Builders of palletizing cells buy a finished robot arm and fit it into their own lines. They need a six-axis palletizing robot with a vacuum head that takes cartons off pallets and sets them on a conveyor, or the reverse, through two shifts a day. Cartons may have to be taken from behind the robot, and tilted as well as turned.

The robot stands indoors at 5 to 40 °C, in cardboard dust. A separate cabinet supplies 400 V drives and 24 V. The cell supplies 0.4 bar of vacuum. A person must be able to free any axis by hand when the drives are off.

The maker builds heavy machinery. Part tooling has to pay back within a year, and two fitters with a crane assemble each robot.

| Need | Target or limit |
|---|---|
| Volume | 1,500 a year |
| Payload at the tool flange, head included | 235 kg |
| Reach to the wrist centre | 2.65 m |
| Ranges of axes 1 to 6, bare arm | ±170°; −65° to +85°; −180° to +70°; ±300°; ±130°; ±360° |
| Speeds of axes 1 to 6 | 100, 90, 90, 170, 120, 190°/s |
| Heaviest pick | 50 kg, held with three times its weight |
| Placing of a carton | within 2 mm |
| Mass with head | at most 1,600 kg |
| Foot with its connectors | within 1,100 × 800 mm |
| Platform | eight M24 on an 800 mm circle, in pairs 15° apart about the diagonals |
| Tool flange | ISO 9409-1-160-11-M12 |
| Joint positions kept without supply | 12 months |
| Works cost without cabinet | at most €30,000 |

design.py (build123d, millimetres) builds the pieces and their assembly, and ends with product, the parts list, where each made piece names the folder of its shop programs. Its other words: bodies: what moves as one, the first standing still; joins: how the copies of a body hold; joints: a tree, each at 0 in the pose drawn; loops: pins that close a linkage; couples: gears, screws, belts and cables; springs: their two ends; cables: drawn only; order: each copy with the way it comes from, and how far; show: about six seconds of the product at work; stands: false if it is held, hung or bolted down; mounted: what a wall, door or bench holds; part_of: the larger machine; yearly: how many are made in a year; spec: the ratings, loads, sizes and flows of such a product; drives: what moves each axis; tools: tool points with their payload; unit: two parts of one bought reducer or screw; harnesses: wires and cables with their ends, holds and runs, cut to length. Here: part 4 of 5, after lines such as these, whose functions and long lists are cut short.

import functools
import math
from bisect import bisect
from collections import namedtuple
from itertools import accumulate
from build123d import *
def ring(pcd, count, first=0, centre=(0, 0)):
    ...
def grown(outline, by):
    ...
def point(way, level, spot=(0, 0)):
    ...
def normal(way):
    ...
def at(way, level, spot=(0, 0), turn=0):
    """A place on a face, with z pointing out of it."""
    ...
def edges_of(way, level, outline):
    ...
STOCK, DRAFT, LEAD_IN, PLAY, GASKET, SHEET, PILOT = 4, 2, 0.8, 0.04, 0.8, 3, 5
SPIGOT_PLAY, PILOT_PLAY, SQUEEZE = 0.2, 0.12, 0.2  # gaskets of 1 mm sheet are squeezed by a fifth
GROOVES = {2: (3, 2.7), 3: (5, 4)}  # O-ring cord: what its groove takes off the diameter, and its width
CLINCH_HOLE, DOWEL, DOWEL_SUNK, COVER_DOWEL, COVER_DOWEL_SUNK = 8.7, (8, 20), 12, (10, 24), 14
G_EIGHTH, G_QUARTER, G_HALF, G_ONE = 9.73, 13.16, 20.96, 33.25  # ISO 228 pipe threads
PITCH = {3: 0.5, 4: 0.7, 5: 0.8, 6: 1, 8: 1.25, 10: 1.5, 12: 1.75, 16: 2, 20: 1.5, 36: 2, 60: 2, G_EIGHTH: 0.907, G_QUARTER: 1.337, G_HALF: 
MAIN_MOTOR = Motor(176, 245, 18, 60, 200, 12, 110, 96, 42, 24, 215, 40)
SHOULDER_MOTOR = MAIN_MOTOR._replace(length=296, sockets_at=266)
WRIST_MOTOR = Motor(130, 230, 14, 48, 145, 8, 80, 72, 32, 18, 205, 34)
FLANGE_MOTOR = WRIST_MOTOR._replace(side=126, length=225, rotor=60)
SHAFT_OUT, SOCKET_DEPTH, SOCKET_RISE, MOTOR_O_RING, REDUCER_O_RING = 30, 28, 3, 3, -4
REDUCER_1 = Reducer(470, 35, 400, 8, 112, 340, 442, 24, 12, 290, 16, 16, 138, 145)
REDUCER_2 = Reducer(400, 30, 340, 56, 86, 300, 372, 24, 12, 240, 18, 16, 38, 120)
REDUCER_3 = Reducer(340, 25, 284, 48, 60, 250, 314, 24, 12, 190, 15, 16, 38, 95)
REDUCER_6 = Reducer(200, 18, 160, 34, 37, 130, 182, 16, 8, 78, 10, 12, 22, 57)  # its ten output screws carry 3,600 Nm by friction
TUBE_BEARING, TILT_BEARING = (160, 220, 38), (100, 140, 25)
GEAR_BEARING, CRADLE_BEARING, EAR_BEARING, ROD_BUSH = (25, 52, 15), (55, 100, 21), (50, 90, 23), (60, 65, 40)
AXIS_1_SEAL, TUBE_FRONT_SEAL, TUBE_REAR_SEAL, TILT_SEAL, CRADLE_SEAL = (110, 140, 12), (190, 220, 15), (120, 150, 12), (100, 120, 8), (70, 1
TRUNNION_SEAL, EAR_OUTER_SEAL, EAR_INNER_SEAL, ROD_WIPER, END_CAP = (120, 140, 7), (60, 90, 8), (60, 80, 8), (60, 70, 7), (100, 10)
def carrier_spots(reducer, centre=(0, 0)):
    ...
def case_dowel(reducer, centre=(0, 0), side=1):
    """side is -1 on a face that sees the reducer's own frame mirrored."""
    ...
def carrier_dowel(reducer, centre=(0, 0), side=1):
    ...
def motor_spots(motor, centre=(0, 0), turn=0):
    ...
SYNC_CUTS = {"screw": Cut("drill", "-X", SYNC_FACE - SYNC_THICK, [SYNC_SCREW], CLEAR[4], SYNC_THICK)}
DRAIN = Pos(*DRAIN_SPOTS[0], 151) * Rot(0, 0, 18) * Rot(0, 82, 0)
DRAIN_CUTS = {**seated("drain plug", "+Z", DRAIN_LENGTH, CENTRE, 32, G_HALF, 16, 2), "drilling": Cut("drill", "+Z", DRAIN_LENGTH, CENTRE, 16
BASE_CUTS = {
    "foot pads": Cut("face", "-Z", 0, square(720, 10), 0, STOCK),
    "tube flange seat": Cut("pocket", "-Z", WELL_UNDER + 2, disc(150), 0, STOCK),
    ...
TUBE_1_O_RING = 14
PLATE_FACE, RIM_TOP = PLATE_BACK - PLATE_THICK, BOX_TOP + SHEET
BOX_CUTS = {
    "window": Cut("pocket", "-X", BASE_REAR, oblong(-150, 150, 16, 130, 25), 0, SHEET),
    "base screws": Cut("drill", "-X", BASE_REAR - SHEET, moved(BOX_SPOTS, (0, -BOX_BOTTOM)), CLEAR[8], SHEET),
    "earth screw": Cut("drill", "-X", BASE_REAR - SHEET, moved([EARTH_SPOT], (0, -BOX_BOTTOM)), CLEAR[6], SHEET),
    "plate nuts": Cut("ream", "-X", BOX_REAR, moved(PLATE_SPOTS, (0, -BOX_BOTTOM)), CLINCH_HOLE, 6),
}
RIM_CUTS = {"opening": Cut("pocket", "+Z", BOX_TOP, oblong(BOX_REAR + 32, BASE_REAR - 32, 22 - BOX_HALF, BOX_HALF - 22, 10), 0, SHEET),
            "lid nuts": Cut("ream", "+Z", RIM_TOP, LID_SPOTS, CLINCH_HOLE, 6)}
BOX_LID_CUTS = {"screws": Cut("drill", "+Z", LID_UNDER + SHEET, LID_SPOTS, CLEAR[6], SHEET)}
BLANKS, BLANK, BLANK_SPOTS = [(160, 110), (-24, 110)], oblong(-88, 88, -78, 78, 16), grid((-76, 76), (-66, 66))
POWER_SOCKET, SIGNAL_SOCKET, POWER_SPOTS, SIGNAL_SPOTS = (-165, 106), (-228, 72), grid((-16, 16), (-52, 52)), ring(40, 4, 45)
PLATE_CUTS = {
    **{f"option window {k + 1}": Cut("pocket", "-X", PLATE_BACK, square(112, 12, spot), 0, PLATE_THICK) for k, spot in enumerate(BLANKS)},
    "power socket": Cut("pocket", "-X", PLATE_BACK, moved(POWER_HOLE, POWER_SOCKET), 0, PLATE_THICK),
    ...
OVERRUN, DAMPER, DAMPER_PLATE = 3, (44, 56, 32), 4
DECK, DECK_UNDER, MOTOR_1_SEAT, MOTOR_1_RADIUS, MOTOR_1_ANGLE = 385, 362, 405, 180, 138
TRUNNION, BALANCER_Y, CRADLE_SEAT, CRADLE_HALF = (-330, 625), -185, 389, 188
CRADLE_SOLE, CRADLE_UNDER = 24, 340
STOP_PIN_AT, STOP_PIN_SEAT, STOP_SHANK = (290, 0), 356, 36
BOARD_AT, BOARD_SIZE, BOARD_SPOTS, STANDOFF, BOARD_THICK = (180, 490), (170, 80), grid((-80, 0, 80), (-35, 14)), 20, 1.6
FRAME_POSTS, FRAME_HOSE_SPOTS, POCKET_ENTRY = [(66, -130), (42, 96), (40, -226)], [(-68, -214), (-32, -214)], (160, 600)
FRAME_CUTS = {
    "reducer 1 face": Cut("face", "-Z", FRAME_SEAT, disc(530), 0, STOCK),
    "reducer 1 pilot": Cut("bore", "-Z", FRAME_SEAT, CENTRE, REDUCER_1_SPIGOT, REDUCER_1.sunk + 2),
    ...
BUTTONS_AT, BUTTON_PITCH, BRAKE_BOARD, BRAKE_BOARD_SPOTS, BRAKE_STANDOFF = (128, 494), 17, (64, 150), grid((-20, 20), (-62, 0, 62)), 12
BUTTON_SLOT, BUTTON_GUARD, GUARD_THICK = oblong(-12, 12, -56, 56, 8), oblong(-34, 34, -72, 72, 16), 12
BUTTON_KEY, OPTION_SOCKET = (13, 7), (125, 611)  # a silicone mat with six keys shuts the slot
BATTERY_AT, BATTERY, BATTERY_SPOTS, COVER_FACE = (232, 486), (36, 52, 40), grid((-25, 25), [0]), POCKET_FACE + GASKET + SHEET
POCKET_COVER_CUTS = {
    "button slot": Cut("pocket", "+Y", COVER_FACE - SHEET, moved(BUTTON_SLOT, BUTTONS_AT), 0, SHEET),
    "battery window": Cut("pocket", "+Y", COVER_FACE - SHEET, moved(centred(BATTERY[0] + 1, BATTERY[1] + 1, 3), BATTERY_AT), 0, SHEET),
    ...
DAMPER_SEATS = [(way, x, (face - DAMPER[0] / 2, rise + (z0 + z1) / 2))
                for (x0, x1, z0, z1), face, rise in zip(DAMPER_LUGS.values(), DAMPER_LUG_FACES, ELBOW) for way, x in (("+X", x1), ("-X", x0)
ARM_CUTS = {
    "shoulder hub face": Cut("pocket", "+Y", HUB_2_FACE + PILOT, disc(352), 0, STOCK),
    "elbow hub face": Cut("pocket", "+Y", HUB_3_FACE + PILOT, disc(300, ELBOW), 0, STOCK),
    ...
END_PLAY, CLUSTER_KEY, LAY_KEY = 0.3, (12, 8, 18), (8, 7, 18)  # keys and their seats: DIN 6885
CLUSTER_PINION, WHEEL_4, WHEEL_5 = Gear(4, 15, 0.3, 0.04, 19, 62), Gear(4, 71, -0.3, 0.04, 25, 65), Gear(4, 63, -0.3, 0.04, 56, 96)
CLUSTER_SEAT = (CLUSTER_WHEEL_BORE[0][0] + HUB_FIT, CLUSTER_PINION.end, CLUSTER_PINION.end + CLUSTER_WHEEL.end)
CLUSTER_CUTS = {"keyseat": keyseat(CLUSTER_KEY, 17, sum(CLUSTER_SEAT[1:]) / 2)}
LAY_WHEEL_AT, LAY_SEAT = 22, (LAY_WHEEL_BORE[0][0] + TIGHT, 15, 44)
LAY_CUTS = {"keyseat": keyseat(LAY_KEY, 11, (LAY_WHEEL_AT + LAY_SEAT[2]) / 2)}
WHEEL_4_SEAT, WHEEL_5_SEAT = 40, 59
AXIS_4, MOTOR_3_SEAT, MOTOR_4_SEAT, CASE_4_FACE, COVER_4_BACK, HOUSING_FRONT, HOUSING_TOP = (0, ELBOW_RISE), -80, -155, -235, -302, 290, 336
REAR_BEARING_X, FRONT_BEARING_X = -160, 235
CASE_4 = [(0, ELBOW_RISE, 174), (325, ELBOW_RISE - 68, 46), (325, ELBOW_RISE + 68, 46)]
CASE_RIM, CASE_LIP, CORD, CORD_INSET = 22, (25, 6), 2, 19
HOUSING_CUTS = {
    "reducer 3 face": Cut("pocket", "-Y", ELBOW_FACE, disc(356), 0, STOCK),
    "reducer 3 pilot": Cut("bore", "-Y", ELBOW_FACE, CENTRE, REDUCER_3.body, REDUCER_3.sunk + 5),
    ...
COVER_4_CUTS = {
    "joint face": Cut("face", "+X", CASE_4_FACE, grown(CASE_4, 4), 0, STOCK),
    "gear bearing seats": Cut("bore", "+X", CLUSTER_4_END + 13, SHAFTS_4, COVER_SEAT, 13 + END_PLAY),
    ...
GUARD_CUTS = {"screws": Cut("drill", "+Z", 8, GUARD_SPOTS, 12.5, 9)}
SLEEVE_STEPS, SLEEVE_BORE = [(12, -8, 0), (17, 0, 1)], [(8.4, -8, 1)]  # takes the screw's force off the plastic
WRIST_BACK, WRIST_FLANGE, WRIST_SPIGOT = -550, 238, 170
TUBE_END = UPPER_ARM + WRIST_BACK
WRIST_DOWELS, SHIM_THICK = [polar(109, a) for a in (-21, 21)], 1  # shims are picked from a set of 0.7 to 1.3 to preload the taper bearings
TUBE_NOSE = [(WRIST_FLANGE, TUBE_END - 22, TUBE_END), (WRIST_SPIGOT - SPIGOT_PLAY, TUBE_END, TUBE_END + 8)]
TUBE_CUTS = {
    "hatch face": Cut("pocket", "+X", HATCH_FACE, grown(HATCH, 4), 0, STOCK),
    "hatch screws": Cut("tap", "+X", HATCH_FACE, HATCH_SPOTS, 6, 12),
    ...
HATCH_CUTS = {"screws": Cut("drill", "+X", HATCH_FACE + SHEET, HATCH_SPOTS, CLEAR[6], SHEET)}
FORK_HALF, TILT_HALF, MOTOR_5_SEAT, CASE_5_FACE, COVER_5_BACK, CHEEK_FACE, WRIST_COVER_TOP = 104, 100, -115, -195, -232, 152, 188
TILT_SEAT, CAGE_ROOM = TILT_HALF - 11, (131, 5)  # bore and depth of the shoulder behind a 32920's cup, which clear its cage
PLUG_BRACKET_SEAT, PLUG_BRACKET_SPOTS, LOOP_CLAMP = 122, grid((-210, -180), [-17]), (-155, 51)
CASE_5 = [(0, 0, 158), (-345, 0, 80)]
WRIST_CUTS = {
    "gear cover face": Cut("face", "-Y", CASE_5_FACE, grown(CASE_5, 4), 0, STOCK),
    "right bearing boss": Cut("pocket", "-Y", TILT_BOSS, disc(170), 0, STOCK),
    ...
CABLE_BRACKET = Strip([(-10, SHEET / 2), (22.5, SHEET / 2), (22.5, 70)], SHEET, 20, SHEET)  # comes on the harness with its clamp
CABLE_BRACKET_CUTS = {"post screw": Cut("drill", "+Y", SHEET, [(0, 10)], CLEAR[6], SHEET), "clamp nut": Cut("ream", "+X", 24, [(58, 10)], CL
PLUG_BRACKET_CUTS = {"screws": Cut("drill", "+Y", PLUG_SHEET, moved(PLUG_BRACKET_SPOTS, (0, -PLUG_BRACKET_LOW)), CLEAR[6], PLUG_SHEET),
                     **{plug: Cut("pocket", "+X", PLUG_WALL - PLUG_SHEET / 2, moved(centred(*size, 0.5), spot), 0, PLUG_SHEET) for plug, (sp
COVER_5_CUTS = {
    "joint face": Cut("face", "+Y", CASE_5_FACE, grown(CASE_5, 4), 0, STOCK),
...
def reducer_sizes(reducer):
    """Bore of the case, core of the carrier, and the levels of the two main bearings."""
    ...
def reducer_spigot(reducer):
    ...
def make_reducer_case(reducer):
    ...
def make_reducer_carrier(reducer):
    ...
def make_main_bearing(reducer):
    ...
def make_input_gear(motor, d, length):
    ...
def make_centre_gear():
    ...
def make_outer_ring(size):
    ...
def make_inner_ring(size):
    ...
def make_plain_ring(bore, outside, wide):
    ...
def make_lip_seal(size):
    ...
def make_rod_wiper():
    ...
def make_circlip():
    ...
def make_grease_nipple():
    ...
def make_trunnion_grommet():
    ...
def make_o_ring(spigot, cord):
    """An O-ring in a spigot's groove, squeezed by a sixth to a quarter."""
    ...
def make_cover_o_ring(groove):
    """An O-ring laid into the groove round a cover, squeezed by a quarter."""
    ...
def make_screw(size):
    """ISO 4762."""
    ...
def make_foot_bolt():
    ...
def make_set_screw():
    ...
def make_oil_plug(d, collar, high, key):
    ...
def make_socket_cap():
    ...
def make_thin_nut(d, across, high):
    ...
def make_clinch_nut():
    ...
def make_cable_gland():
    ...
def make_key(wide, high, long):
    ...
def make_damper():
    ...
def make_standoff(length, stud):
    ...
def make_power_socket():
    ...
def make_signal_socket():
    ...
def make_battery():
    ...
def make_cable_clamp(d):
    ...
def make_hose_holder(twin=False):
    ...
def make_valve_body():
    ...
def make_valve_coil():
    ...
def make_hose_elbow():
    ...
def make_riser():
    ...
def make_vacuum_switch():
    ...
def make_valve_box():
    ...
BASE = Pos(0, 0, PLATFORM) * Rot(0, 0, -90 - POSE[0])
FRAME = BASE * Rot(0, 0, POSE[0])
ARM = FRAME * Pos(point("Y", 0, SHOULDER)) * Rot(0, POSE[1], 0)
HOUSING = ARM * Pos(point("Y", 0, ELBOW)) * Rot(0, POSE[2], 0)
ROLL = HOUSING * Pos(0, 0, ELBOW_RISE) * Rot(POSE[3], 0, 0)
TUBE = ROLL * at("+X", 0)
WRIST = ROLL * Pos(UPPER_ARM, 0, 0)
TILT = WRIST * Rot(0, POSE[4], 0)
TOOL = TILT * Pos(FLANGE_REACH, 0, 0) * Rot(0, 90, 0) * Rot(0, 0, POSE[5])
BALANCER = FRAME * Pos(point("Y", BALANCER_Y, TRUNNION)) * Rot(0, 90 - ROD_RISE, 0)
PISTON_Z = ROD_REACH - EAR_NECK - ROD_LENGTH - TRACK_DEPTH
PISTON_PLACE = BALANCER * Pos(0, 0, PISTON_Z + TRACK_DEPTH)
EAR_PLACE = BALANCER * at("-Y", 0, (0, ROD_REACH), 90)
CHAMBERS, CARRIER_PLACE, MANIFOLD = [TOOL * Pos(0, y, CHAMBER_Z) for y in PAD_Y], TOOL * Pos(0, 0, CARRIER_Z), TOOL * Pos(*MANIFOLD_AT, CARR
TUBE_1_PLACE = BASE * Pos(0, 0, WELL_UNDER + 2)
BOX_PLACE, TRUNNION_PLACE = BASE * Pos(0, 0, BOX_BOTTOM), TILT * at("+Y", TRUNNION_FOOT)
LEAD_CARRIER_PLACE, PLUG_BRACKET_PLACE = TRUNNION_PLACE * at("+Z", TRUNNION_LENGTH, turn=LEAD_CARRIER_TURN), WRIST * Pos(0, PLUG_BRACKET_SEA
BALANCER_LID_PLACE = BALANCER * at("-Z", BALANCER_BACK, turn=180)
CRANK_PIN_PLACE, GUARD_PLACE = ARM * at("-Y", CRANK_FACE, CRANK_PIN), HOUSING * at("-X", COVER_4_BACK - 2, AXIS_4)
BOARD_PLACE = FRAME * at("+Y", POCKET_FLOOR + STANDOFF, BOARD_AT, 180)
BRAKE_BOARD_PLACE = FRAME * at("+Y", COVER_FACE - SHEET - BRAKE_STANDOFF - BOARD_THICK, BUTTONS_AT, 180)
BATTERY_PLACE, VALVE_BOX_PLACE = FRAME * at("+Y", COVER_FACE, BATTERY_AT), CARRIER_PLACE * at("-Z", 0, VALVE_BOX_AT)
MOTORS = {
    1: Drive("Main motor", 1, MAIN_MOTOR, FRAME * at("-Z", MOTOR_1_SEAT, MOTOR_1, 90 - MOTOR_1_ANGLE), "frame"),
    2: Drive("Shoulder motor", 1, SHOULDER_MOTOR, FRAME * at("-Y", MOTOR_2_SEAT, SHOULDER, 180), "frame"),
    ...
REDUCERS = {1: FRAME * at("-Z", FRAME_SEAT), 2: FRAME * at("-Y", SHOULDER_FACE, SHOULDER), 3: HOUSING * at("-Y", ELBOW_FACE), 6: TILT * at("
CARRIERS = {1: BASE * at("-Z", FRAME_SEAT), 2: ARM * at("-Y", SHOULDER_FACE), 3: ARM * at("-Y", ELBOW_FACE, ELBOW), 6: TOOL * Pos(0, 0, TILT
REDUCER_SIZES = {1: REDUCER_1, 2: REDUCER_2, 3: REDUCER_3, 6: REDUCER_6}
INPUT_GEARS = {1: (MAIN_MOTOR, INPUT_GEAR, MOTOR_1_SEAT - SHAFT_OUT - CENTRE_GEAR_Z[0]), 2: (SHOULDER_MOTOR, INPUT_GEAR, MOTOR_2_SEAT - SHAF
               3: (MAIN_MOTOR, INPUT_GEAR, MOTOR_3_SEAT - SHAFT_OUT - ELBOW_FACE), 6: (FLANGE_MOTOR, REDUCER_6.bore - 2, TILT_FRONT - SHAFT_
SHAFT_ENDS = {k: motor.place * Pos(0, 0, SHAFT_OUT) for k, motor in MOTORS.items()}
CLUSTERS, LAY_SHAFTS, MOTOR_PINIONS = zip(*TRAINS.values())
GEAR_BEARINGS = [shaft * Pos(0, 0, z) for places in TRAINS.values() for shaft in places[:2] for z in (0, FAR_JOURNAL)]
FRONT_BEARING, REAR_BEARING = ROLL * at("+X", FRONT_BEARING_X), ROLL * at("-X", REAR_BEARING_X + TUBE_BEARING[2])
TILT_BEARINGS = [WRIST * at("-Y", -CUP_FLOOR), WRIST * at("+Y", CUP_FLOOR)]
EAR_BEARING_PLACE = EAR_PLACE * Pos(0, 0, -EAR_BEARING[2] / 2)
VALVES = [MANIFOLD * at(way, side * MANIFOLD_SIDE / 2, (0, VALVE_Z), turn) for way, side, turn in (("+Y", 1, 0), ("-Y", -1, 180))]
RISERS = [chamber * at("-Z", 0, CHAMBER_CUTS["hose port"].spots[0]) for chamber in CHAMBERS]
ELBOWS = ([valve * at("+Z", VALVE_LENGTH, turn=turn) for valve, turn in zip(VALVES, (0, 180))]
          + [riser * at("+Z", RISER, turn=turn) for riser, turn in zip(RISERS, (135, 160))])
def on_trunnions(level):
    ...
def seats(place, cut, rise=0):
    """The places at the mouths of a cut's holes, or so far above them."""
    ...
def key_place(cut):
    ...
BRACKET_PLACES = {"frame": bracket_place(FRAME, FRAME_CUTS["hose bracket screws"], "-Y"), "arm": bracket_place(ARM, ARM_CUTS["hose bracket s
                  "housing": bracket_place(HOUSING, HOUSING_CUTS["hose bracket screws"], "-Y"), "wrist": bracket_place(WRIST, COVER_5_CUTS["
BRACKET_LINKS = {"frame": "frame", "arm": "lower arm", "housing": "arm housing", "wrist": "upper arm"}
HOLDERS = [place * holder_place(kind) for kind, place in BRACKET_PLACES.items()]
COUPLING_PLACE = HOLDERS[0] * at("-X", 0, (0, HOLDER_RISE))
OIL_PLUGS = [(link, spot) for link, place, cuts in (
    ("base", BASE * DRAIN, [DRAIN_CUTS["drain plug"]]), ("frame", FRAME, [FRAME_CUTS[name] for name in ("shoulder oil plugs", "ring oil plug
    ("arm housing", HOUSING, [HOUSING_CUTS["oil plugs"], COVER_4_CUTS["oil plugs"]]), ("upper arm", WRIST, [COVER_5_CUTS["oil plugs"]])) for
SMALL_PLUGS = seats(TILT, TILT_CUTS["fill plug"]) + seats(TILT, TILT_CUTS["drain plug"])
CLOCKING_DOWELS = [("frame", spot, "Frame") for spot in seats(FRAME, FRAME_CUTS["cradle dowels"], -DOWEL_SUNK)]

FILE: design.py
CLOCKING_DOWELS += [("upper arm", WRIST * at("+X", WRIST_BACK - DOWEL_SUNK, spot), "Arm tube") for spot in WRIST_DOWELS]
CLOCKING_DOWELS += [(link, CARRIERS[k] * at("+Z", size.face - DOWEL_SUNK, *carrier_dowel(size)), f"Reducer {k} carrier")
                    for (k, size), link in zip(REDUCER_SIZES.items(), ("base", "lower arm", "lower arm", "flange"))]
CLOCKING_DOWELS += [(MOTORS[k].link, place * at("-Z", DOWEL_SUNK, *case_dowel(REDUCER_SIZES[k])), f"Reducer {k} case") for k, place in REDUCERS.items()]
SHORT_POSTS = (seats(FRAME, FRAME_CUTS["cable posts"]) + seats(ARM, ARM_CUTS["elbow cable post"]) + seats(BASE, BASE_CUTS["cable post"])
               + seats(HOUSING, HOUSING_CUTS["top cable post"]) + seats(FRAME, FRAME_CUTS["tube cable post"]) + seats(WRIST, WRIST_CUTS["cable post"]))
LONG_POSTS = seats(ARM, ARM_CUTS["shoulder cable post"])
CABLE_BRACKET_PLACE = SHORT_POSTS[7] * at("+Z", CABLE_POSTS["short"], turn=-90) * at("-Y", CABLE_BRACKET.width / 2)
# Cable clamps: bore, link, place on the end of its post or boss
CLAMPS = {name: (d, link, SHORT_POSTS[post - 1] * at("+Z", CABLE_POSTS["short"], turn=turn)) for name, d, link, post, turn in (
    ("base", 20, "base", 5, 0), ("right", 18, "frame", 1, 100), ("left", 20, "frame", 2, 100), ("edge", 18, "frame", 3, -75),
    ("tube", 20, "frame", 7, 90), ("top", 18, "arm housing", 6, -90), ("elbow", 18, "lower arm", 4, -90))}
CLAMPS |= {name: (d, "arm housing", seats(HOUSING, HOUSING_CUTS[f"{name} cable clamp"])[0] * Rot(0, 0, turn)) for name, d, turn in (("side", 18, -90), ("rear", 12, 0))}
CLAMPS |= {"shoulder": (18, "lower arm", LONG_POSTS[0] * at("+Z", CABLE_POSTS["long"], turn=-90)),
           "wrist": (12, "upper arm", *seats(CABLE_BRACKET_PLACE, CABLE_BRACKET_CUTS["clamp nut"])),
           "loop": (LEAD_6, "upper arm", WRIST * at("+Y", CHEEK_FACE, LOOP_CLAMP, 180))}
CLINCH_NUTS = [spot * at("-Z", -SHEET) for place, cut in ((BOX_PLACE, BOX_CUTS["plate nuts"]), (BASE, RIM_CUTS["lid nuts"]), (CABLE_BRACKET_PLACE, CABLE_BRACKET_CUTS["clamp nut"]))
               for spot in seats(place, cut)]

COVER_DOWELS = seats(HOUSING, HOUSING_CUTS["dowels"], -COVER_DOWEL_SUNK) + seats(WRIST, WRIST_CUTS["dowels"], -COVER_DOWEL_SUNK)
EARTH_LUG = 0.8  # the ring terminal under the earth screw
DAMPERS = [ARM * at(*face) for face in DAMPER_SEATS]
SWITCHES = [place for chamber in CHAMBERS for place in seats(chamber, CHAMBER_CUTS["switch port"])]

# Each set of screws: size, link, places. All are class 12.9 and go in with thread locker, as do the posts and the piston rod.
FASTENINGS = {
    "carrier 1": ("M16x55", "base", seats(BASE, BASE_CUTS["carrier screws"])),
    "protection tube": ("M6x16", "base", seats(BASE, BASE_CUTS["tube screws"], 6)),
    "box": ("M8x16", "base", seats(BASE, BASE_CUTS["box screws"], SHEET)),
    "earth": ("M6x16", "base", seats(BASE, BASE_CUTS["earth screw"], SHEET + EARTH_LUG)),
    "connector plate": ("M6x16", "base", seats(BASE, PLATE_CUTS["screws"])),
    "blanks": ("M6x10", "base", seats(BASE, PLATE_CUTS["blank screws"], SHEET)),
    "sockets": ("M4x10", "base", seats(BASE, PLATE_CUTS["socket screws"], 4)),
    "lid": ("M6x16", "base", seats(BASE, BOX_LID_CUTS["screws"])),
    "sync plate": ("M4x10", "base", seats(BASE, SYNC_CUTS["screw"])),
    "case 1": ("M12x45", "frame", seats(FRAME, FRAME_CUTS["reducer 1 screws"], REDUCER_1.thick - 13)),
    "case 2": ("M12x50", "frame", seats(FRAME, FRAME_CUTS["reducer 2 screws"], REDUCER_2.thick)),
    "case 3": ("M12x45", "arm housing", seats(HOUSING, HOUSING_CUTS["reducer 3 screws"], REDUCER_3.thick)),
    "case 6": ("M8x35", "tilt housing", seats(TILT, TILT_CUTS["reducer 6 screws"], REDUCER_6.thick)),
    "carrier 2": ("M16x55", "lower arm", seats(ARM, ARM_CUTS["shoulder screws"])),
    "carrier 3": ("M16x55", "lower arm", seats(ARM, ARM_CUTS["elbow screws"])),
    "carrier 6": ("M12x30", "flange", seats(TOOL, DISC_CUTS["carrier screws"])),
    **{f"motor {k}": ("M12x35" if m.size.screw == 12 else "M8x25", m.link, [m.place * at("-Z", -m.size.flange, spot) for spot in motor_spots(m.size)]) for k, m in MOTORS.items()},
    "left cradle": ("M16x55", "frame", seats(FRAME, FRAME_CUTS["left cradle screws"], CRADLE_SOLE)),
    "right cradle": ("M16x70", "frame", seats(FRAME, FRAME_CUTS["right cradle screws"])),
    "pocket cover": ("M6x16", "frame", seats(FRAME, POCKET_COVER_CUTS["screws"])),
    "button guard": ("M3x20", "frame", seats(FRAME, POCKET_COVER_CUTS["guard screws"], GASKET + GUARD_THICK)),
    "battery": ("M3x8", "frame", seats(FRAME, POCKET_COVER_CUTS["battery screws"], 4)),
    "measurement board": ("M3x6", "frame", seats(FRAME, FRAME_CUTS["board standoffs"], STANDOFF + BOARD_THICK)),
    "brake board": ("M3x6", "frame", [BRAKE_BOARD_PLACE * at("-Z", 0, spot) for spot in BRAKE_BOARD_SPOTS]),
    **{f"damper {k + 1}": ("M8x20", "lower arm", [place * Pos(0, 0, DAMPER_PLATE)]) for k, place in enumerate(DAMPERS)},
    **{f"{name} clamp": ("M6x10", link, [place * Pos(0, 0, 3)]) for name, (_, link, place) in CLAMPS.items()},
    "cable bracket": ("M6x10", "upper arm", seats(CABLE_BRACKET_PLACE, CABLE_BRACKET_CUTS["post screw"])),
    "crank pin": ("M12x110", "lower arm", seats(CRANK_PIN_PLACE, PIN_CUTS["screw"])),
    "wheel 4": ("M8x55", "upper arm", seats(TUBE, TUBE_CUTS["wheel screws"], SHIM_THICK + WHEEL_4_SEAT)),
    "gear cover 4": ("M8x30", "arm housing", seats(HOUSING, COVER_4_CUTS["screws"])),
    "cable guard": ("M8x20", "arm housing", seats(GUARD_PLACE, GUARD_CUTS["screws"], SLEEVE_STEPS[1][2])),
    "hatch": ("M6x10", "upper arm", seats(TUBE, HATCH_CUTS["screws"])),
    "wrist": ("M12x40", "upper arm", seats(WRIST, WRIST_CUTS["tube screws"], TUBE_END - TUBE_NOSE[0][1])),
    "gear cover 5": ("M8x25", "upper arm", seats(WRIST, COVER_5_CUTS["screws"])),
    "wrist cover": ("M8x30", "upper arm", seats(WRIST, WRIST_COVER_CUTS["screws"])),
    "cover blanks": ("M8x10", "upper arm", seats(WRIST, WRIST_COVER_CUTS["equipment holes"])),
    "wheel 5": ("M12x80", "tilt housing", seats(TILT, TILT_CUTS["wheel screws"], WHEEL_5_SEAT)),
    "trunnion": ("M8x70", "tilt housing", seats(TILT, TILT_CUTS["trunnion screws"], SHIM_THICK + TRUNNION_CUTS["screws"].level)),
    "lead carrier": ("M4x16", "tilt housing", seats(LEAD_CARRIER_PLACE, LEAD_CARRIER_CUTS["screws"])),
    "plug bracket": ("M6x10", "upper arm", seats(PLUG_BRACKET_PLACE, PLUG_BRACKET_CUTS["screws"])),
    "grease outlet": ("M6x10", "upper arm", seats(WRIST, WRIST_CUTS["grease screw"])),
    "rod guide": ("M10x40", "balancer", seats(BALANCER, BALANCER_CUTS["guide screws"], GUIDE_CUTS["screws"].level)),
    "balancer lid": ("M12x30", "balancer", seats(BALANCER, BALANCER_CUTS["lid screws"], LID_THICK)),
    "balancer cap": ("M8x16", "balancer", seats(BALANCER_LID_PLACE, BALANCER_LID_CUTS["cap screws"], CAP_CUTS["screws"].level)),
    "adapter": ("M12x35", "flange", [TOOL * at("+Z", COLUMN_STEPS[0][1], spot) for spot in ADAPTER_CUTS["flange screws"].spots]),
    "column": ("M8x30", "flange", seats(TOOL, ADAPTER_CUTS["column screws"])),
    "carrier plate": ("M8x30", "flange", seats(CARRIER_PLACE, CARRIER_CUTS["column screws"])),
    "pad posts": ("M8x30", "flange", seats(CARRIER_PLACE, CARRIER_CUTS["post screws"])),
    "manifold": ("M8x25", "flange", seats(CARRIER_PLACE, CARRIER_CUTS["manifold screws"]) + seats(CARRIER_PLACE, CARRIER_CUTS["valve box screws"])),
    **{f"port plate {k + 1}": ("M6x16", "flange", seats(chamber, CHAMBER_CUTS["plate screws"], GASKET + PORT_PLATE)) for k, chamber in enumerate(CHAMBERS)},
    **{f"{kind} {what}": ("M8x20", BRACKET_LINKS[kind], [place * hole for hole in holes])
       for kind, place in BRACKET_PLACES.items() for what, holes in zip(("bracket", "holder"), bracket_holes(kind))},
}


def screws(size):
    return [place * make_screw(size) for own, _, places in FASTENINGS.values() if own == size for place in places]


def copies(piece, places):
    return [place * piece for place in places]


def cable_clamps(d):
    return copies(make_cable_clamp(d), [place for own, _, place in CLAMPS.values() if own == d])


def motor_places(name):
    return [motor.place for motor in MOTORS.values() if motor.name == name]


def main_bearings(k):
    return copies(make_main_bearing(REDUCER_SIZES[k]), [REDUCERS[k] * Pos(0, 0, start) for start, _ in reducer_sizes(REDUCER_SIZES[k])[2]])


if __name__ == "__main__":
    assembly = Compound(children=[
        BASE * make_base(),  # Base-1
        BASE * make_connector_plate(),  # Connector plate-1
        BOX_PLACE * make_connector_box(),  # Connector box-1
        BASE * make_box_floor(),  # Box floor-1
        BASE * make_box_rim(),  # Box rim-1
        BASE * make_box_lid(),  # Box lid-1
        BASE * make_lid_gasket(),  # Lid gasket-1
        BASE * make_plate_gasket(),  # Plate gasket-1
        BASE * make_sync_plate(),  # Sync plate-1
        TUBE_1_PLACE * make_protection_tube(),  # Protection tube-1
        *copies(make_clinch_nut(), CLINCH_NUTS),  # Clinch nut
        *copies(make_cable_gland(), seats(BASE, PLATE_CUTS["glands"])),  # Cable gland
        *copies(make_blanking_plate(), [BASE * at("-X", PLATE_FACE, spot) for spot in BLANKS]),  # Blanking plate
        BASE * at("-X", PLATE_FACE, POWER_SOCKET) * make_power_socket(),  # Power socket-1
        BASE * at("-X", PLATE_FACE, SIGNAL_SOCKET) * make_signal_socket(),  # Signal socket-1
        *copies(make_plain_ring(25, 44, 4), seats(BASE, BASE_CUTS["bolt holes"])),  # Foot washer
        *copies(make_foot_bolt(), seats(BASE, BASE_CUTS["bolt holes"], 4)),  # Foot bolt
        FRAME * make_frame(),  # Frame-1
        FRAME * make_left_cradle_arm(),  # Left cradle arm-1
        FRAME * make_right_cradle_arm(),  # Right cradle arm-1
        FRAME * make_pocket_gasket(),  # Pocket gasket-1
        FRAME * make_pocket_cover(),  # Pocket cover-1
        FRAME * at("+Z", STOP_PIN_SEAT, STOP_PIN_AT) * make_stop_pin(),  # Stop pin-1
        FRAME * at("+X", STOP_PIN_AT[0] + STOP_SHANK / 2 + 30, FRAME_CUTS["stop pin screw"].spots[0]) * make_set_screw(),  # Set screw-1
        FRAME * at("-Z", DECK - 1) * make_lip_seal(AXIS_1_SEAL),  # Axis 1 seal-1
        FRAME * at("+X", 56, POCKET_ENTRY) * turned_piece([(58, -4, 0), (48, 0, 22)], [(19, -4, 22)]),  # Grommet-1
        FRAME * at("+Y", COVER_FACE - SQUEEZE / 2, BUTTONS_AT) * make_button_mat(),  # Button mat-1
        FRAME * at("+Y", COVER_FACE + GASKET, BUTTONS_AT) * make_button_guard(),  # Button guard-1
        FRAME * at("+Y", COVER_FACE, OPTION_SOCKET) * make_socket_cap(),  # Option cap-1
        BATTERY_PLACE * make_battery(),  # Battery-1
        BOARD_PLACE * make_measurement_board(),  # Measurement board-1
        BRAKE_BOARD_PLACE * make_brake_release_board(),  # Brake release board-1
        *copies(make_standoff(STANDOFF, 6), seats(FRAME, FRAME_CUTS["board standoffs"])),  # Board standoff
        *copies(make_standoff(BRAKE_STANDOFF, 0), [BRAKE_BOARD_PLACE * at("+Z", BOARD_THICK, spot) for spot in BRAKE_BOARD_SPOTS]),  # Button standoff
        ARM * make_lower_arm(),  # Lower arm-1
        *copies(make_damper(), DAMPERS),  # Damper
        CRANK_PIN_PLACE * make_crank_pin(),  # Crank pin-1
        EAR_PLACE * at("-Z", -EAR_BEARING[2] / 2) * make_ear_spacer(),  # Ear spacer-1
        BALANCER * make_balancer_barrel(),  # Balancer barrel-1
        BALANCER_LID_PLACE * make_balancer_lid(),  # Balancer lid-1
        BALANCER_LID_PLACE * Pos(0, 0, LID_THICK) * make_balancer_cap(),  # Balancer cap-1
        BALANCER * Pos(0, 0, BALANCER_FRONT) * make_rod_guide(),  # Rod guide-1
        *copies(make_plain_ring(*ROD_BUSH), [BALANCER * Pos(0, 0, BALANCER_FRONT + z) for z in (GUIDE_BORE[0][1] + 1, GUIDE_BORE[0][2] - ROD_BUSH[2] - 1)]),  # Rod bush
        BALANCER * Pos(0, 0, BALANCER_FRONT + GUIDE_BORE[1][1]) * make_rod_wiper(),  # Rod wiper-1
        PISTON_PLACE * make_piston(),  # Piston-1
        PISTON_PLACE * at("-Z", -PISTON_THICK) * make_thin_nut(*ROD_NUT),  # Rod nut-1
        BALANCER * Pos(0, 0, PISTON_Z) * make_outer_spring(),  # Outer spring-1
        BALANCER * Pos(0, 0, PISTON_Z) * make_middle_spring(),  # Middle spring-1
        BALANCER * Pos(0, 0, PISTON_Z) * make_inner_spring(),  # Inner spring-1
        PISTON_PLACE * make_piston_rod(),  # Piston rod-1
        EAR_PLACE * make_link_ear(),  # Link ear-1
        EAR_PLACE * Pos(0, 0, EAR_BEARING[2] / 2) * make_circlip(),  # Ear circlip-1
        EAR_PLACE * at("-Z", EAR_WIDTH / 2) * make_lip_seal(EAR_OUTER_SEAL),  # Ear outer seal-1
        EAR_PLACE * at("+Z", 1 - EAR_WIDTH / 2) * make_lip_seal(EAR_INNER_SEAL),  # Ear inner seal-1
        *copies(make_grease_nipple(), seats(EAR_PLACE, EAR_CUTS["grease nipple"]) + seats(WRIST, WRIST_CUTS["grease nipple"])),  # Grease nipple
        *copies(make_lip_seal(CRADLE_SEAL), on_trunnions(CRADLE_HALF + 1)),  # Cradle seal
        *copies(turned_piece([(END_CAP[0], 0, END_CAP[1])]), on_trunnions(CRADLE_HALF + CRADLE_THICK - END_CAP[1])),  # Cradle cap
        HOUSING * make_arm_housing(),  # Arm housing-1
        HOUSING * make_cover_o_ring(COVER_4_CUTS["O-ring groove"]),  # Gear cover 4 O-ring-1
        HOUSING * make_gear_cover_4(),  # Gear cover 4-1
        GUARD_PLACE * make_cable_guard(),  # Cable guard-1
        *copies(turned_piece(SLEEVE_STEPS, SLEEVE_BORE), seats(GUARD_PLACE, GUARD_CUTS["screws"])),  # Guard sleeve
        *copies(turned_piece([(COVER_DOWEL[0], 0, COVER_DOWEL[1])]), COVER_DOWELS),  # Cover dowel
        *copies(turned_piece([(DOWEL[0], 0, DOWEL[1])]), [place for _, place, _ in CLOCKING_DOWELS]),  # Clocking dowel
        TUBE * make_arm_tube(),  # Arm tube-1
        TUBE * make_tube_hatch(),  # Tube hatch-1
        ROLL * at("-X", REAR_BEARING_X) * make_wheel_4(),  # Wheel 4-1
        ROLL * at("+X", REAR_BEARING_X) * make_tube_shim(),  # Tube shim-1
        ROLL * at("-X", HOUSING_FRONT - 1) * make_lip_seal(TUBE_FRONT_SEAL),  # Tube front seal-1
        ROLL * at("+X", COVER_4_BACK) * make_lip_seal(TUBE_REAR_SEAL),  # Tube rear seal-1
        *copies(make_cluster_shaft(), CLUSTERS),  # Cluster shaft
        *copies(make_cluster_wheel(), [shaft * Pos(0, 0, CLUSTER_SEAT[1]) for shaft in CLUSTERS]),  # Cluster wheel
        *copies(make_key(*CLUSTER_KEY), [shaft * key_place(CLUSTER_CUTS["keyseat"]) for shaft in CLUSTERS]),  # Cluster key
        *copies(make_lay_shaft(), LAY_SHAFTS),  # Lay shaft
        *copies(make_lay_wheel(), [shaft * Pos(0, 0, LAY_WHEEL_AT) for shaft in LAY_SHAFTS]),  # Lay wheel
        *copies(make_key(*LAY_KEY), [shaft * key_place(LAY_CUTS["keyseat"]) for shaft in LAY_SHAFTS]),  # Lay key
        *copies(make_motor_pinion(), MOTOR_PINIONS),  # Motor pinion
        WRIST * make_wrist_housing(),  # Wrist housing-1
        WRIST * make_cover_o_ring(COVER_5_CUTS["O-ring groove"]),  # Gear cover 5 O-ring-1
        WRIST * make_gear_cover_5(),  # Gear cover 5-1
        WRIST * make_wrist_gasket(),  # Wrist gasket-1
        WRIST * make_wrist_cover(),  # Wrist cover-1
        *copies(make_lip_seal(TILT_SEAL), [WRIST * at("-Y", -FORK_HALF - 1), WRIST * at("+Y", FORK_HALF + 1)]),  # Tilt seal
        TILT * make_tilt_housing(),  # Tilt housing-1
        TILT * at("-Y", -TILT_SEAT) * make_wheel_5(),  # Wheel 5-1
        TILT * at("+Y", -TILT_SEAT - WHEEL_5.end + 1) * turned_piece([(END_CAP[0], 0, END_CAP[1])]),  # Wheel cap-1
        TILT * at("+Y", TILT_SEAT) * make_trunnion_shim(),  # Trunnion shim-1
        TRUNNION_PLACE * make_hollow_trunnion(),  # Hollow trunnion-1
        TRUNNION_PLACE * make_trunnion_grommet(),  # Trunnion grommet-1
        WRIST * at("-Y", CHEEK_FACE) * make_lip_seal(TRUNNION_SEAL),  # Trunnion seal-1
        LEAD_CARRIER_PLACE * make_lead_carrier(),  # Lead carrier-1
        PLUG_BRACKET_PLACE * make_plug_bracket(),  # Plug bracket-1
        TOOL * make_turning_disc(),  # Turning disc-1
        *copies(make_outer_ring(GEAR_BEARING), GEAR_BEARINGS),  # Gear bearing outer ring
        *copies(make_inner_ring(GEAR_BEARING), GEAR_BEARINGS),  # Gear bearing inner ring
        *copies(make_outer_ring(TILT_BEARING), TILT_BEARINGS),  # Tilt bearing outer ring
        *copies(make_inner_ring(TILT_BEARING), TILT_BEARINGS),  # Tilt bearing inner ring
        *copies(make_outer_ring(CRADLE_BEARING), on_trunnions(JOURNAL_START)),  # Cradle bearing outer ring
        *copies(make_inner_ring(CRADLE_BEARING), on_trunnions(JOURNAL_START)),  # Cradle bearing inner ring
        FRONT_BEARING * make_outer_ring(TUBE_BEARING),  # Tube front bearing outer ring-1
        FRONT_BEARING * make_inner_ring(TUBE_BEARING),  # Tube front bearing inner ring-1
        REAR_BEARING * make_outer_ring(TUBE_BEARING),  # Tube rear bearing outer ring-1
        REAR_BEARING * make_inner_ring(TUBE_BEARING),  # Tube rear bearing inner ring-1
        EAR_BEARING_PLACE * make_outer_ring(EAR_BEARING),  # Ear bearing outer ring-1
        EAR_BEARING_PLACE * make_inner_ring(EAR_BEARING),  # Ear bearing inner ring-1
        *copies(make_motor_housing(MAIN_MOTOR), motor_places("Main motor")),  # Main motor housing
        *copies(make_motor_stator(MAIN_MOTOR), motor_places("Main motor")),  # Main motor stator
        *copies(make_motor_rotor(MAIN_MOTOR), motor_places("Main motor")),  # Main motor rotor
        *copies(make_motor_brake(MAIN_MOTOR), motor_places("Main motor")),  # Main motor brake
        *copies(make_motor_resolver(MAIN_MOTOR), motor_places("Main motor")),  # Main motor resolver
        *copies(make_motor_housing(SHOULDER_MOTOR), motor_places("Shoulder motor")),  # Shoulder motor housing
        *copies(make_motor_stator(SHOULDER_MOTOR), motor_places("Shoulder motor")),  # Shoulder motor stator
        *copies(make_motor_rotor(SHOULDER_MOTOR), motor_places("Shoulder motor")),  # Shoulder motor rotor
        *copies(make_motor_brake(SHOULDER_MOTOR), motor_places("Shoulder motor")),  # Shoulder motor brake
        *copies(make_motor_resolver(SHOULDER_MOTOR), motor_places("Shoulder motor")),  # Shoulder motor resolver
        *copies(make_motor_housing(WRIST_MOTOR), motor_places("Wrist motor")),  # Wrist motor housing
        *copies(make_motor_stator(WRIST_MOTOR), motor_places("Wrist motor")),  # Wrist motor stator
        *copies(make_motor_rotor(WRIST_MOTOR), motor_places("Wrist motor")),  # Wrist motor rotor
        *copies(make_motor_brake(WRIST_MOTOR), motor_places("Wrist motor")),  # Wrist motor brake
        *copies(make_motor_resolver(WRIST_MOTOR), motor_places("Wrist motor")),  # Wrist motor resolver
        *copies(make_motor_housing(FLANGE_MOTOR), motor_places("Flange motor")),  # Flange motor housing
        *copies(make_motor_stator(FLANGE_MOTOR), motor_places("Flange motor")),  # Flange motor stator
        *copies(make_motor_rotor(FLANGE_MOTOR), motor_places("Flange motor")),  # Flange motor rotor
        *copies(make_motor_brake(FLANGE_MOTOR), motor_places("Flange motor")),  # Flange motor brake
        *copies(make_motor_resolver(FLANGE_MOTOR), motor_places("Flange motor")),  # Flange motor resolver
        *copies(make_o_ring(MAIN_MOTOR.spigot, 2), [MOTORS[k].place * Pos(0, 0, MOTOR_O_RING) for k in (1, 2, 3)]),  # Main motor O-ring
        *copies(make_o_ring(WRIST_MOTOR.spigot, 2), [MOTORS[k].place * Pos(0, 0, MOTOR_O_RING) for k in (4, 5, 6)]),  # Wrist motor O-ring
        TUBE_1_PLACE * Pos(0, 0, TUBE_1_O_RING) * make_o_ring(AXIS_1_SEAL[0], 2),  # Protection tube O-ring-1
        REDUCERS[1] * make_reducer_case(REDUCER_1),  # Reducer 1 case-1
        CARRIERS[1] * make_reducer_carrier(REDUCER_1),  # Reducer 1 carrier-1
        *main_bearings(1),  # Reducer 1 main bearing

        SHAFT_ENDS[1] * make_input_gear(*INPUT_GEARS[1]),  # Reducer 1 input gear-1
        REDUCERS[1] * Pos(0, 0, REDUCER_O_RING) * make_o_ring(reducer_spigot(REDUCER_1), 3),  # Reducer 1 O-ring-1
        REDUCERS[2] * make_reducer_case(REDUCER_2),  # Reducer 2 case-1
        CARRIERS[2] * make_reducer_carrier(REDUCER_2),  # Reducer 2 carrier-1
        *main_bearings(2),  # Reducer 2 main bearing
        SHAFT_ENDS[2] * make_input_gear(*INPUT_GEARS[2]),  # Reducer 2 input gear-1
        REDUCERS[2] * Pos(0, 0, REDUCER_O_RING) * make_o_ring(reducer_spigot(REDUCER_2), 3),  # Reducer 2 O-ring-1
        REDUCERS[3] * make_reducer_case(REDUCER_3),  # Reducer 3 case-1
        CARRIERS[3] * make_reducer_carrier(REDUCER_3),  # Reducer 3 carrier-1
        *main_bearings(3),  # Reducer 3 main bearing
        SHAFT_ENDS[3] * make_input_gear(*INPUT_GEARS[3]),  # Reducer 3 input gear-1
        REDUCERS[3] * Pos(0, 0, REDUCER_O_RING) * make_o_ring(reducer_spigot(REDUCER_3), 3),  # Reducer 3 O-ring-1
        REDUCERS[6] * make_reducer_case(REDUCER_6),  # Reducer 6 case-1
        CARRIERS[6] * make_reducer_carrier(REDUCER_6),  # Reducer 6 carrier-1
        *main_bearings(6),  # Reducer 6 main bearing
        SHAFT_ENDS[6] * make_input_gear(*INPUT_GEARS[6]),  # Reducer 6 input gear-1
        REDUCERS[6] * Pos(0, 0, REDUCER_O_RING) * make_o_ring(reducer_spigot(REDUCER_6), 3),  # Reducer 6 O-ring-1
        CARRIERS[1] * make_centre_gear(),  # Reducer 1 centre gear-1
        *copies(make_oil_plug(G_HALF, 28, 5, 10), [place for _, place in OIL_PLUGS]),  # Oil plug
        *copies(make_oil_plug(G_QUARTER, 18, 3, 6), SMALL_PLUGS),  # Small oil plug
        *copies(make_short_cable_post(), SHORT_POSTS),  # Short cable post
        *copies(make_long_cable_post(), LONG_POSTS),  # Long cable post
        CABLE_BRACKET_PLACE * make_cable_bracket(),  # Cable bracket-1
        *cable_clamps(LEAD_6),  # Cable clamp 9
        *cable_clamps(12),  # Cable clamp 12
        *cable_clamps(18),  # Cable clamp 18
        *cable_clamps(20),  # Cable clamp 20
        BRACKET_PLACES["frame"] * make_frame_hose_bracket(),  # Frame hose bracket-1
        BRACKET_PLACES["arm"] * make_arm_hose_bracket(),  # Arm hose bracket-1
        BRACKET_PLACES["housing"] * make_housing_hose_bracket(),  # Housing hose bracket-1
        BRACKET_PLACES["wrist"] * make_wrist_hose_bracket(),  # Wrist hose bracket-1
        *copies(make_hose_holder(), HOLDERS[:3]),  # Hose holder
        HOLDERS[3] * make_hose_holder(twin=True),  # Twin hose holder-1
        COUPLING_PLACE * turned_piece(COUPLING_STEPS, COUPLING_BORE),  # Hose coupling-1
        COUPLING_PLACE * Pos(0, 0, -COUPLING_STEPS[2][1]) * make_thin_nut(*COUPLING_NUT),  # Coupling nut-1
        TOOL * make_head_adapter(),  # Head adapter-1
        TOOL * make_head_column(),  # Head column-1
        TOOL * at("+Z", -13, TOOL_SPOTS[0]) * turned_piece([(12, 0, 28)]),  # Flange dowel-1
        CARRIER_PLACE * make_carrier_plate(),  # Carrier plate-1
        *copies(make_pad_post(), [CARRIER_PLACE * at("+Z", CARRIER_THICK, spot) for spot in PAD_POSTS]),  # Pad post
        *copies(make_vacuum_chamber(), CHAMBERS),  # Vacuum chamber
        *copies(make_chamber_gasket(), CHAMBERS),  # Chamber gasket
        *copies(make_port_plate(), [chamber * Pos(0, 0, CHAMBER_DEEP + GASKET) for chamber in CHAMBERS]),  # Port plate
        *copies(make_foam_pad(), [chamber * Pos(0, 0, CHAMBER_DEEP + GASKET + PORT_PLATE) for chamber in CHAMBERS]),  # Foam pad
        *copies(make_riser(), RISERS),  # Riser
        MANIFOLD * make_manifold(),  # Manifold-1
        MANIFOLD * at("-Z", -MANIFOLD_HIGH) * make_hose_tail(),  # Hose tail-1
        *copies(make_valve_body(), VALVES),  # Valve body
        *copies(make_valve_coil(), VALVES),  # Valve coil
        *copies(make_hose_elbow(), ELBOWS),  # Hose elbow
        *copies(make_vacuum_switch(), SWITCHES),  # Vacuum switch
        VALVE_BOX_PLACE * make_valve_box(),  # Valve box-1
        *screws("M3x6"),  # Screw M3x6
        *screws("M3x8"),  # Screw M3x8
        *screws("M3x20"),  # Screw M3x20
        *screws("M4x10"),  # Screw M4x10
        *screws("M4x16"),  # Screw M4x16
        *screws("M6x10"),  # Screw M6x10
        *screws("M6x16"),  # Screw M6x16
        *screws("M8x10"),  # Screw M8x10
        *screws("M8x16"),  # Screw M8x16
        *screws("M8x20"),  # Screw M8x20
        *screws("M8x25"),  # Screw M8x25
        *screws("M8x30"),  # Screw M8x30
        *screws("M8x35"),  # Screw M8x35
        *screws("M8x55"),  # Screw M8x55
        *screws("M8x70"),  # Screw M8x70
        *screws("M10x40"),  # Screw M10x40
        *screws("M12x30"),  # Screw M12x30
        *screws("M12x35"),  # Screw M12x35
        *screws("M12x40"),  # Screw M12x40
        *screws("M12x45"),  # Screw M12x45
        *screws("M12x50"),  # Screw M12x50
        *screws("M12x80"),  # Screw M12x80
        *screws("M12x110"),  # Screw M12x110
        *screws("M16x55"),  # Screw M16x55
        *screws("M16x70"),  # Screw M16x70
    ])

# ================================================================ The product
WHITE, IRON, CAST_ALUMINIUM, GEAR_STEEL, ALUMINIUM = "#eef0f3 paint", "ductile iron", "aluminium A356", "case-hardening steel 16MnCr5", "aluminium 6061-T6"
RATIOS = {1: 187, 2: 205, 3: 193, 6: 161}
CENTRE_GEAR_RATIO = 21
MOTOR_PARTS = {"housing": (0.3, CAST_ALUMINIUM, WHITE), "stator": (0.38, "copper", "copper"), "rotor": (0.22, "alloy steel 42CrMo4", "ground steel"),
               "brake": (0.09, "steel C45", "blackened steel"), "resolver": (0.01, "steel C45", "zinc steel")}
# Rated power, standstill torque and current, top speed; grams
MOTOR_RATINGS = {"Main motor": ("5.5 kW 30 Nm 15 A 3200 rpm", 25000), "Shoulder motor": ("7 kW 41 Nm 20 A 3200 rpm", 31000),
                 "Wrist motor": ("3.5 kW 13 Nm 7.2 A 3600 rpm", 13000), "Flange motor": ("2.5 kW 8 Nm 6.7 A 5200 rpm", 9000)}
REDUCER_RATINGS = {1: (3100, 80000), 2: (7000, 88000), 3: (4900, 50000), 6: (1000, 11000)}
BEARINGS = {"Gear bearing": ("cylindrical roller bearing NUP205 C3", GEAR_BEARING, 140), "Cradle bearing": ("ball bearing 6211", CRADLE_BEARING, 610), "Ear bearing": ("spherical roller bearing 22210", EAR_BEARING, 620),
            "Tilt bearing": ("taper roller bearing 32920", TILT_BEARING, 1140), "Tube front bearing": ("taper roller bearing 32932", TUBE_BEARING, 4200),
            "Tube rear bearing": ("taper roller bearing 32932", TUBE_BEARING, 4200)}
SEALS = {"Trunnion seal": TRUNNION_SEAL, "Axis 1 seal": AXIS_1_SEAL, "Tube front seal": TUBE_FRONT_SEAL, "Tube rear seal": TUBE_REAR_SEAL, "Tilt seal": TILT_SEAL, "Cradle seal": CRADLE_SEAL,
         "Ear outer seal": EAR_OUTER_SEAL, "Ear inner seal": EAR_INNER_SEAL}


def made(material, finish, *names):
    return {name: {"folder": name.lower().replace(" ", "_"), "material": material, "finish": finish} for name in names}


def bought(name, material, finish, grams, *threads):
    return {"bought": name, "material": material, "finish": finish, "grams": round(grams), **({"threads": list(threads)} if threads else {})}


def thread(male, d, start, end, spot=(0, 0)):
    return {"male": male, "d": d, "pitch": PITCH[d], "from": [*spot, start], "to": [*spot, end]}


def o_ring(spigot, cord):
    return {"bought": f"ORING {spigot - GROOVES[cord][0]}x{cord}"}


def sized(size):
    return " x ".join(map(str, size))


PIECES = {
    **made(IRON, WHITE, "Base", "Frame", "Lower arm", "Arm housing", "Arm tube", "Wrist housing", "Tilt housing", "Balancer barrel", "Left cradle arm", "Right cradle arm", "Link ear"),
    **made(CAST_ALUMINIUM, WHITE, "Gear cover 4", "Gear cover 5", "Wrist cover"),
    **made("steel DC01", WHITE, "Connector box", "Box floor", "Box rim", "Box lid", "Blanking plate", "Pocket cover", "Tube hatch"),
    **made("mild steel S235", WHITE, "Balancer lid", "Connector plate"),
    **made("structural steel S355", WHITE, *(f"{kind.capitalize()} hose bracket" for kind in BRACKETS)),
    **made("steel C45", WHITE, "Rod guide"),
    **made("alloy steel 42CrMo4", WHITE, "Stop pin"),
    **made("stainless steel 304", "steel", "Trunnion shim", "Tube shim", "Sync plate"),
    **made("steel DC01", "zinc steel", "Cable bracket", "Plug bracket"),
    **made("silicone", "black rubber", "Button mat"),
    **made("steel C45", "blackened steel", "Protection tube", "Ear spacer", "Hollow trunnion"),
    **made("structural steel S355", "blackened steel", "Piston"),
    **made("alloy steel 42CrMo4", "blackened steel", "Turning disc", "Crank pin"),
    **made("alloy steel 42CrMo4", "chrome", "Piston rod"),
    **made(GEAR_STEEL, "ground steel", "Motor pinion", "Cluster shaft", "Cluster wheel", "Lay shaft", "Lay wheel", "Wheel 4", "Wheel 5"),
    **made("free-cutting steel 11SMnPb30", "zinc steel", "Short cable post", "Long cable post"),
    **made("spring steel", "blackened steel", "Outer spring", "Middle spring", "Inner spring"),
    **made("acetal (POM)", "white plastic", "Cable guard", "Button guard", "Lead carrier"),
    **made("rubber NBR", "black rubber", *(f"{kind.capitalize()} gasket" for kind in GASKETS)),
    **made("FR4", "green plastic", "Measurement board", "Brake release board"),
    **made(ALUMINIUM, WHITE, "Balancer cap", "Manifold"),
    **made(ALUMINIUM, "aluminium", "Head adapter", "Head column", "Carrier plate", "Pad post", "Vacuum chamber", "Port plate", "Hose tail"),
    **made("foam", "black rubber", "Foam pad"),
    **{f"{name} {part}": bought(f"AC servo motor 400 V {rating} with 24 V brake, resolver and PTC", material, finish, grams * share)
       for name, (rating, grams) in MOTOR_RATINGS.items() for part, (share, material, finish) in MOTOR_PARTS.items()},
    **{f"Reducer {k} {part}": bought(f"{'hollow ' * (k == 1)}cycloidal reducer {torque} Nm, {RATIOS[k]}:1", GEAR_STEEL, finish, grams * share, *threads)
       for k, (torque, grams) in REDUCER_RATINGS.items() for size in [REDUCER_SIZES[k]]
       for part, share, finish, threads in [("case", 0.24, WHITE, []), ("main bearing", 0.03, "ground steel", []), ("input gear", 0.01, "ground steel", []),
                                            ("carrier", 0.69, "ground steel", [thread(False, size.out_screw, size.face, size.face - 2 * size.out_screw, spot) for spot in carrier_spots(size)])]
       + [("centre gear", 0.14, "ground steel", [])] * (k == 1)},
    **{f"{name} {part} ring": bought(f"{kind}, {sized(size)}", "bearing steel 100Cr6", "ground steel", grams / 2) for name, (kind, size, grams) in BEARINGS.items() for part in ("outer", "inner")},
    **{name: bought(f"rotary shaft seal {sized(size)}, FKM", "rubber FKM", "black rubber", size[1] * size[2] / 14) for name, size in SEALS.items()},
    **{f"Reducer {k} O-ring": o_ring(reducer_spigot(size), 3) for k, size in REDUCER_SIZES.items()},
    "Main motor O-ring": o_ring(MAIN_MOTOR.spigot, 2),
    "Wrist motor O-ring": o_ring(WRIST_MOTOR.spigot, 2),
    "Protection tube O-ring": o_ring(AXIS_1_SEAL[0], 2),
    **{f"Gear cover {k} O-ring": bought(f"O-ring {bore} x {CORD}, NBR", "rubber NBR", "black rubber", 6)
       for k, case in ((4, CASE_4), (5, CASE_5)) for bore in [5 * round((Wire(edges_of("Z", 0, grown(case, -CORD_INSET))).length / math.pi - CORD) / 5)]},
    **{f"Screw {size}": {"bought": f"ISO4762 {size}"} for size, _, _ in FASTENINGS.values()},
    "Foot bolt": {"bought": "ISO4017 M24x100", "hosted": True},
    "Foot washer": bought("hardened washer 25 x 44 x 4", "steel C45", "blackened steel", 32),
    "Set screw": {"bought": "ISO4026 M10x30"},
    "Flange dowel": {"bought": "ISO2338 12x28"},
    **{name: {"bought": f"ISO2338 {d}x{length}"} for name, (d, length) in (("Cover dowel", COVER_DOWEL), ("Clocking dowel", DOWEL))},
    "Clinch nut": {"bought": "CLINCH M6"},
    "Rod nut": bought("thin hexagon nut ISO8675 M36 x 2", "steel C45", "zinc steel", 220, thread(False, ROD_THREAD, 0, ROD_NUT[2])),
    "Guard sleeve": bought("flanged compression limiter for M8, 12 x 8", "steel C45", "zinc steel", 5),
    "Cable gland": bought("cable gland M20 x 1.5 for 7 to 13 mm", "brass C360", "nickel", 35, thread(True, 20, 0, -8)),
    "Oil plug": bought("magnetic screw plug G1/2 with captive seal", "steel C45", "blackened steel", 50, thread(True, G_HALF, 0, -12)),
    "Small oil plug": bought("magnetic screw plug G1/4 with captive seal", "steel C45", "blackened steel", 16, thread(True, G_QUARTER, 0, -12)),
    "Option cap": bought("blanking cap M20 x 1.5 with captive seal", "brass C360", "nickel", 40, thread(True, 20, 0, -8)),
    "Grease nipple": bought("funnel grease nipple DIN3405 M6", "steel C45", "zinc steel", 2, thread(True, 6, 0, -6)),
    "Ear circlip": {**bought("bore circlip DIN 472 90 x 3", "spring steel", "blackened steel", 33), "flexible": True},
    "Rod wiper": bought(f"metal-cased rod wiper {sized(ROD_WIPER)}", "rubber NBR", "black rubber", 20),
    "Trunnion grommet": bought(f"split sealing insert 56 for a cable of {LEAD_6}", "rubber EPDM", "black rubber", 28),
    **{name: bought(f"parallel key DIN6885 {sized(size)}", "steel C45", "steel", grams) for name, size, grams in (("Cluster key", CLUSTER_KEY, 12), ("Lay key", LAY_KEY, 7))},
    "Rod bush": bought(f"wrapped bush {sized(ROD_BUSH)}", "phosphor bronze", "bronze", 165),
    **{name: bought(f"rubber-coated end cap {sized(END_CAP)}", "rubber NBR", finish, 80) for name, finish in (("Cradle cap", WHITE), ("Wheel cap", "black rubber"))},
    "Damper": bought("polyurethane stop damper on a steel plate", "TPU", "black plastic", 145),
    "Grommet": bought("split cable grommet 19 x 46", "rubber EPDM", "black rubber", 20),
    "Board standoff": bought("male-female hexagon standoff M3 x 20 + 6", "brass C360", "brass", 4, thread(True, 3, 0, -6), thread(False, 3, STANDOFF, STANDOFF - 8)),
    "Button standoff": bought("hexagon standoff M3 x 12, female-female", "brass C360", "brass", 2, thread(False, 3, 0, BRAKE_STANDOFF)),
    "Power socket": bought("heavy-duty bulkhead socket, 32 contacts, 500 V 25 A", "aluminium A380", "grey paint", 260),
    "Signal socket": bought("M23 flange socket, 6 contacts", "brass C360", "nickel", 70),
    "Battery": bought("lithium battery pack 7.2 V 3.6 Ah with protection, in a panel box", "ABS", "white plastic", 110),
    **{f"Cable clamp {d}": bought(f"rubber-lined cable clamp DIN3016 {d}", "steel DC01", "zinc steel", d) for d, _, _ in CLAMPS.values()},
    **{name: bought(f"hinged hose clamp {bores} with brass inserts", "PA6-GF30", "light grey plastic", grams, *(thread(False, 8, 0, 14, spot) for spot in ring(HOLDER_PITCH, 2)))
       for name, bores, grams in (("Hose holder", HOSE, 150), ("Twin hose holder", f"{HOSE} and {CONDUIT}", 220))},
    "Hose coupling": bought("bulkhead quick-coupling plug with hose tail, 2 inch", ALUMINIUM, "aluminium", 460, thread(True, *COUPLING_STEPS[3])),
    "Coupling nut": bought("bulkhead lock nut M60 x 2", ALUMINIUM, "aluminium", 35, thread(False, COUPLING_NUT[0], 0, COUPLING_NUT[2])),
    "Valve body": bought("vacuum solenoid valve 3/2, normally open, G1, 24 V 12 W", "brass CW617N", "brass", 1000, thread(True, G_ONE, 0, -16), thread(False, G_ONE, VALVE_LENGTH, VALVE_LENGTH - 19)),
    "Valve coil": bought("vacuum solenoid valve 3/2, normally open, G1, 24 V 12 W", "PA6-GF30", "black plastic", 260),
    "Hose elbow": bought("swivel hose elbow G1 to 25, with crimp ferrule", "stainless steel 304", "steel", 210, thread(True, G_ONE, 0, -14)),
    "Riser": bought("pipe extension G1, male to female", "stainless steel 304", "steel", 480, thread(True, G_ONE, 0, -14), thread(False, G_ONE, RISER, RISER - 18)),
    "Vacuum switch": bought("vacuum switch with display, G1/8, 24 V", "PBT-GF30", "#b8283a plastic", 45, thread(True, G_EIGHTH, 0, -8)),
    "Valve box": bought("sensor and valve junction box with conduit gland and brass inserts, 24 V", "PA6-GF30", "black plastic", 450, *(thread(False, 8, 0, 16, spot) for spot in VALVE_BOX_SPOTS)),
}
PIECES["Piston rod"]["threads"] = [thread(True, *step) for step in (ROD_STEPS[0], ROD_STEPS[-1])]
PIECES["Piston"]["threads"] = [thread(False, ROD_THREAD, -PISTON_THICK, 0)]
PIECES["Pad post"]["threads"] = [thread(True, *PAD_POST_STEPS[-1]), thread(False, 8, 0, PAD_POST_CUTS["screw"].depth)]
for post in CABLE_POSTS:
    PIECES[f"{post.capitalize()} cable post"]["threads"] = [thread(True, *post_steps(post)[0])]
for piece_name, piece_cuts in {"Base": BASE_CUTS, "Frame": FRAME_CUTS, "Lower arm": ARM_CUTS, "Arm housing": HOUSING_CUTS, "Wrist housing": WRIST_CUTS, "Tilt housing": TILT_CUTS,
                               "Gear cover 4": COVER_4_CUTS, "Gear cover 5": COVER_5_CUTS, "Link ear": EAR_CUTS, "Vacuum chamber": CHAMBER_CUTS}.items():
    PIECES[piece_name]["threads"] = [{"male": False, "d": c.d, "pitch": PITCH[c.d], "from": point(c.way, c.level, spot), "to": point(c.way, c.level, spot) - normal(c.way) * c.depth}
                                     for c in piece_cuts.values() if c.kind == "tap" for spot in c.spots]
PIECES["Base"]["threads"].append({"male": False, "d": G_HALF, "pitch": PITCH[G_HALF],
                                  **{key: seats(DRAIN, DRAIN_CUTS["drain plug"], rise)[0].position for key, rise in (("from", 0), ("to", -DRAIN_CUTS["drain plug"].depth))}})


def where(place, *spot):
    return [round(v, 3) for v in (place * Pos(*(spot or (0, 0, 0)))).position]


def heading(place, way="+Z"):
    return [round(v, 6) for v in ((place * Pos(normal(way) if isinstance(way, str) else way)).position - place.position).normalized()]


def first(*names):
    return [f"{name}-1" for name in names]


def some(name, *numbers):
    return [f"{name}-{k}" for k in numbers]


def screw_names(key):
    size, _, places = FASTENINGS[key]
    before = sum(len(FASTENINGS[other][2]) for other in list(FASTENINGS)[:list(FASTENINGS).index(key)] if FASTENINGS[other][0] == size)
    return some(f"Screw {size}", *range(before + 1, before + len(places) + 1))


def clamp_name(key):
    alike = [name for name in CLAMPS if CLAMPS[name][0] == CLAMPS[key][0]]
    return f"Cable clamp {CLAMPS[key][0]}-{alike.index(key) + 1}"


def holder_name(k):
    return f"Hose holder-{k}" if k < 4 else "Twin hose holder-1"


def motor_parts(k, *parts):
    return [f"{MOTORS[k].name} {part}-{MOTORS[k].copy}" for part in parts or MOTOR_PARTS]


def motor_o_ring(k):
    return f"Main motor O-ring-{k}" if k < 4 else f"Wrist motor O-ring-{k - 3}"


def pinion(k):
    return f"Reducer {k} input gear-1" if k in REDUCERS else f"Motor pinion-{k - 3}"


def reducer_case(k):
    return first(f"Reducer {k} case") + some(f"Reducer {k} main bearing", 1, 2)


def rings(name, k=1):
    return [f"{name} outer ring-{k}", f"{name} inner ring-{k}"]


NEAR_BEARINGS = {("Cluster", 1): 1, ("Lay", 1): 3, ("Cluster", 2): 5, ("Lay", 2): 7}  # of each gear shaft; the next one sits in the cover
BODIES = {
    "base": first("Base", "Connector plate", "Connector box", "Box floor", "Box rim", "Box lid", "Lid gasket", "Plate gasket", "Sync plate", "Protection tube",
                  "Power socket", "Signal socket", "Reducer 1 carrier", "Protection tube O-ring")
    + some("Clinch nut", *range(1, 9)) + some("Cable gland", 1, 2) + some("Blanking plate", 1, 2),
    "frame": first("Frame", "Left cradle arm", "Right cradle arm", "Pocket gasket", "Pocket cover", "Stop pin", "Set screw", "Axis 1 seal", "Grommet", "Button guard", "Battery", "Measurement board", "Brake release board")
    + some("Board standoff", *range(1, 7)) + some("Button standoff", *range(1, 7)) + first("Button mat", "Option cap") + some("Short cable post", 1, 2, 3, 7)
    + some("Cradle bearing outer ring", 1, 2) + some("Cradle seal", 1, 2) + some("Cradle cap", 1, 2) + first("Hose coupling", "Coupling nut"),
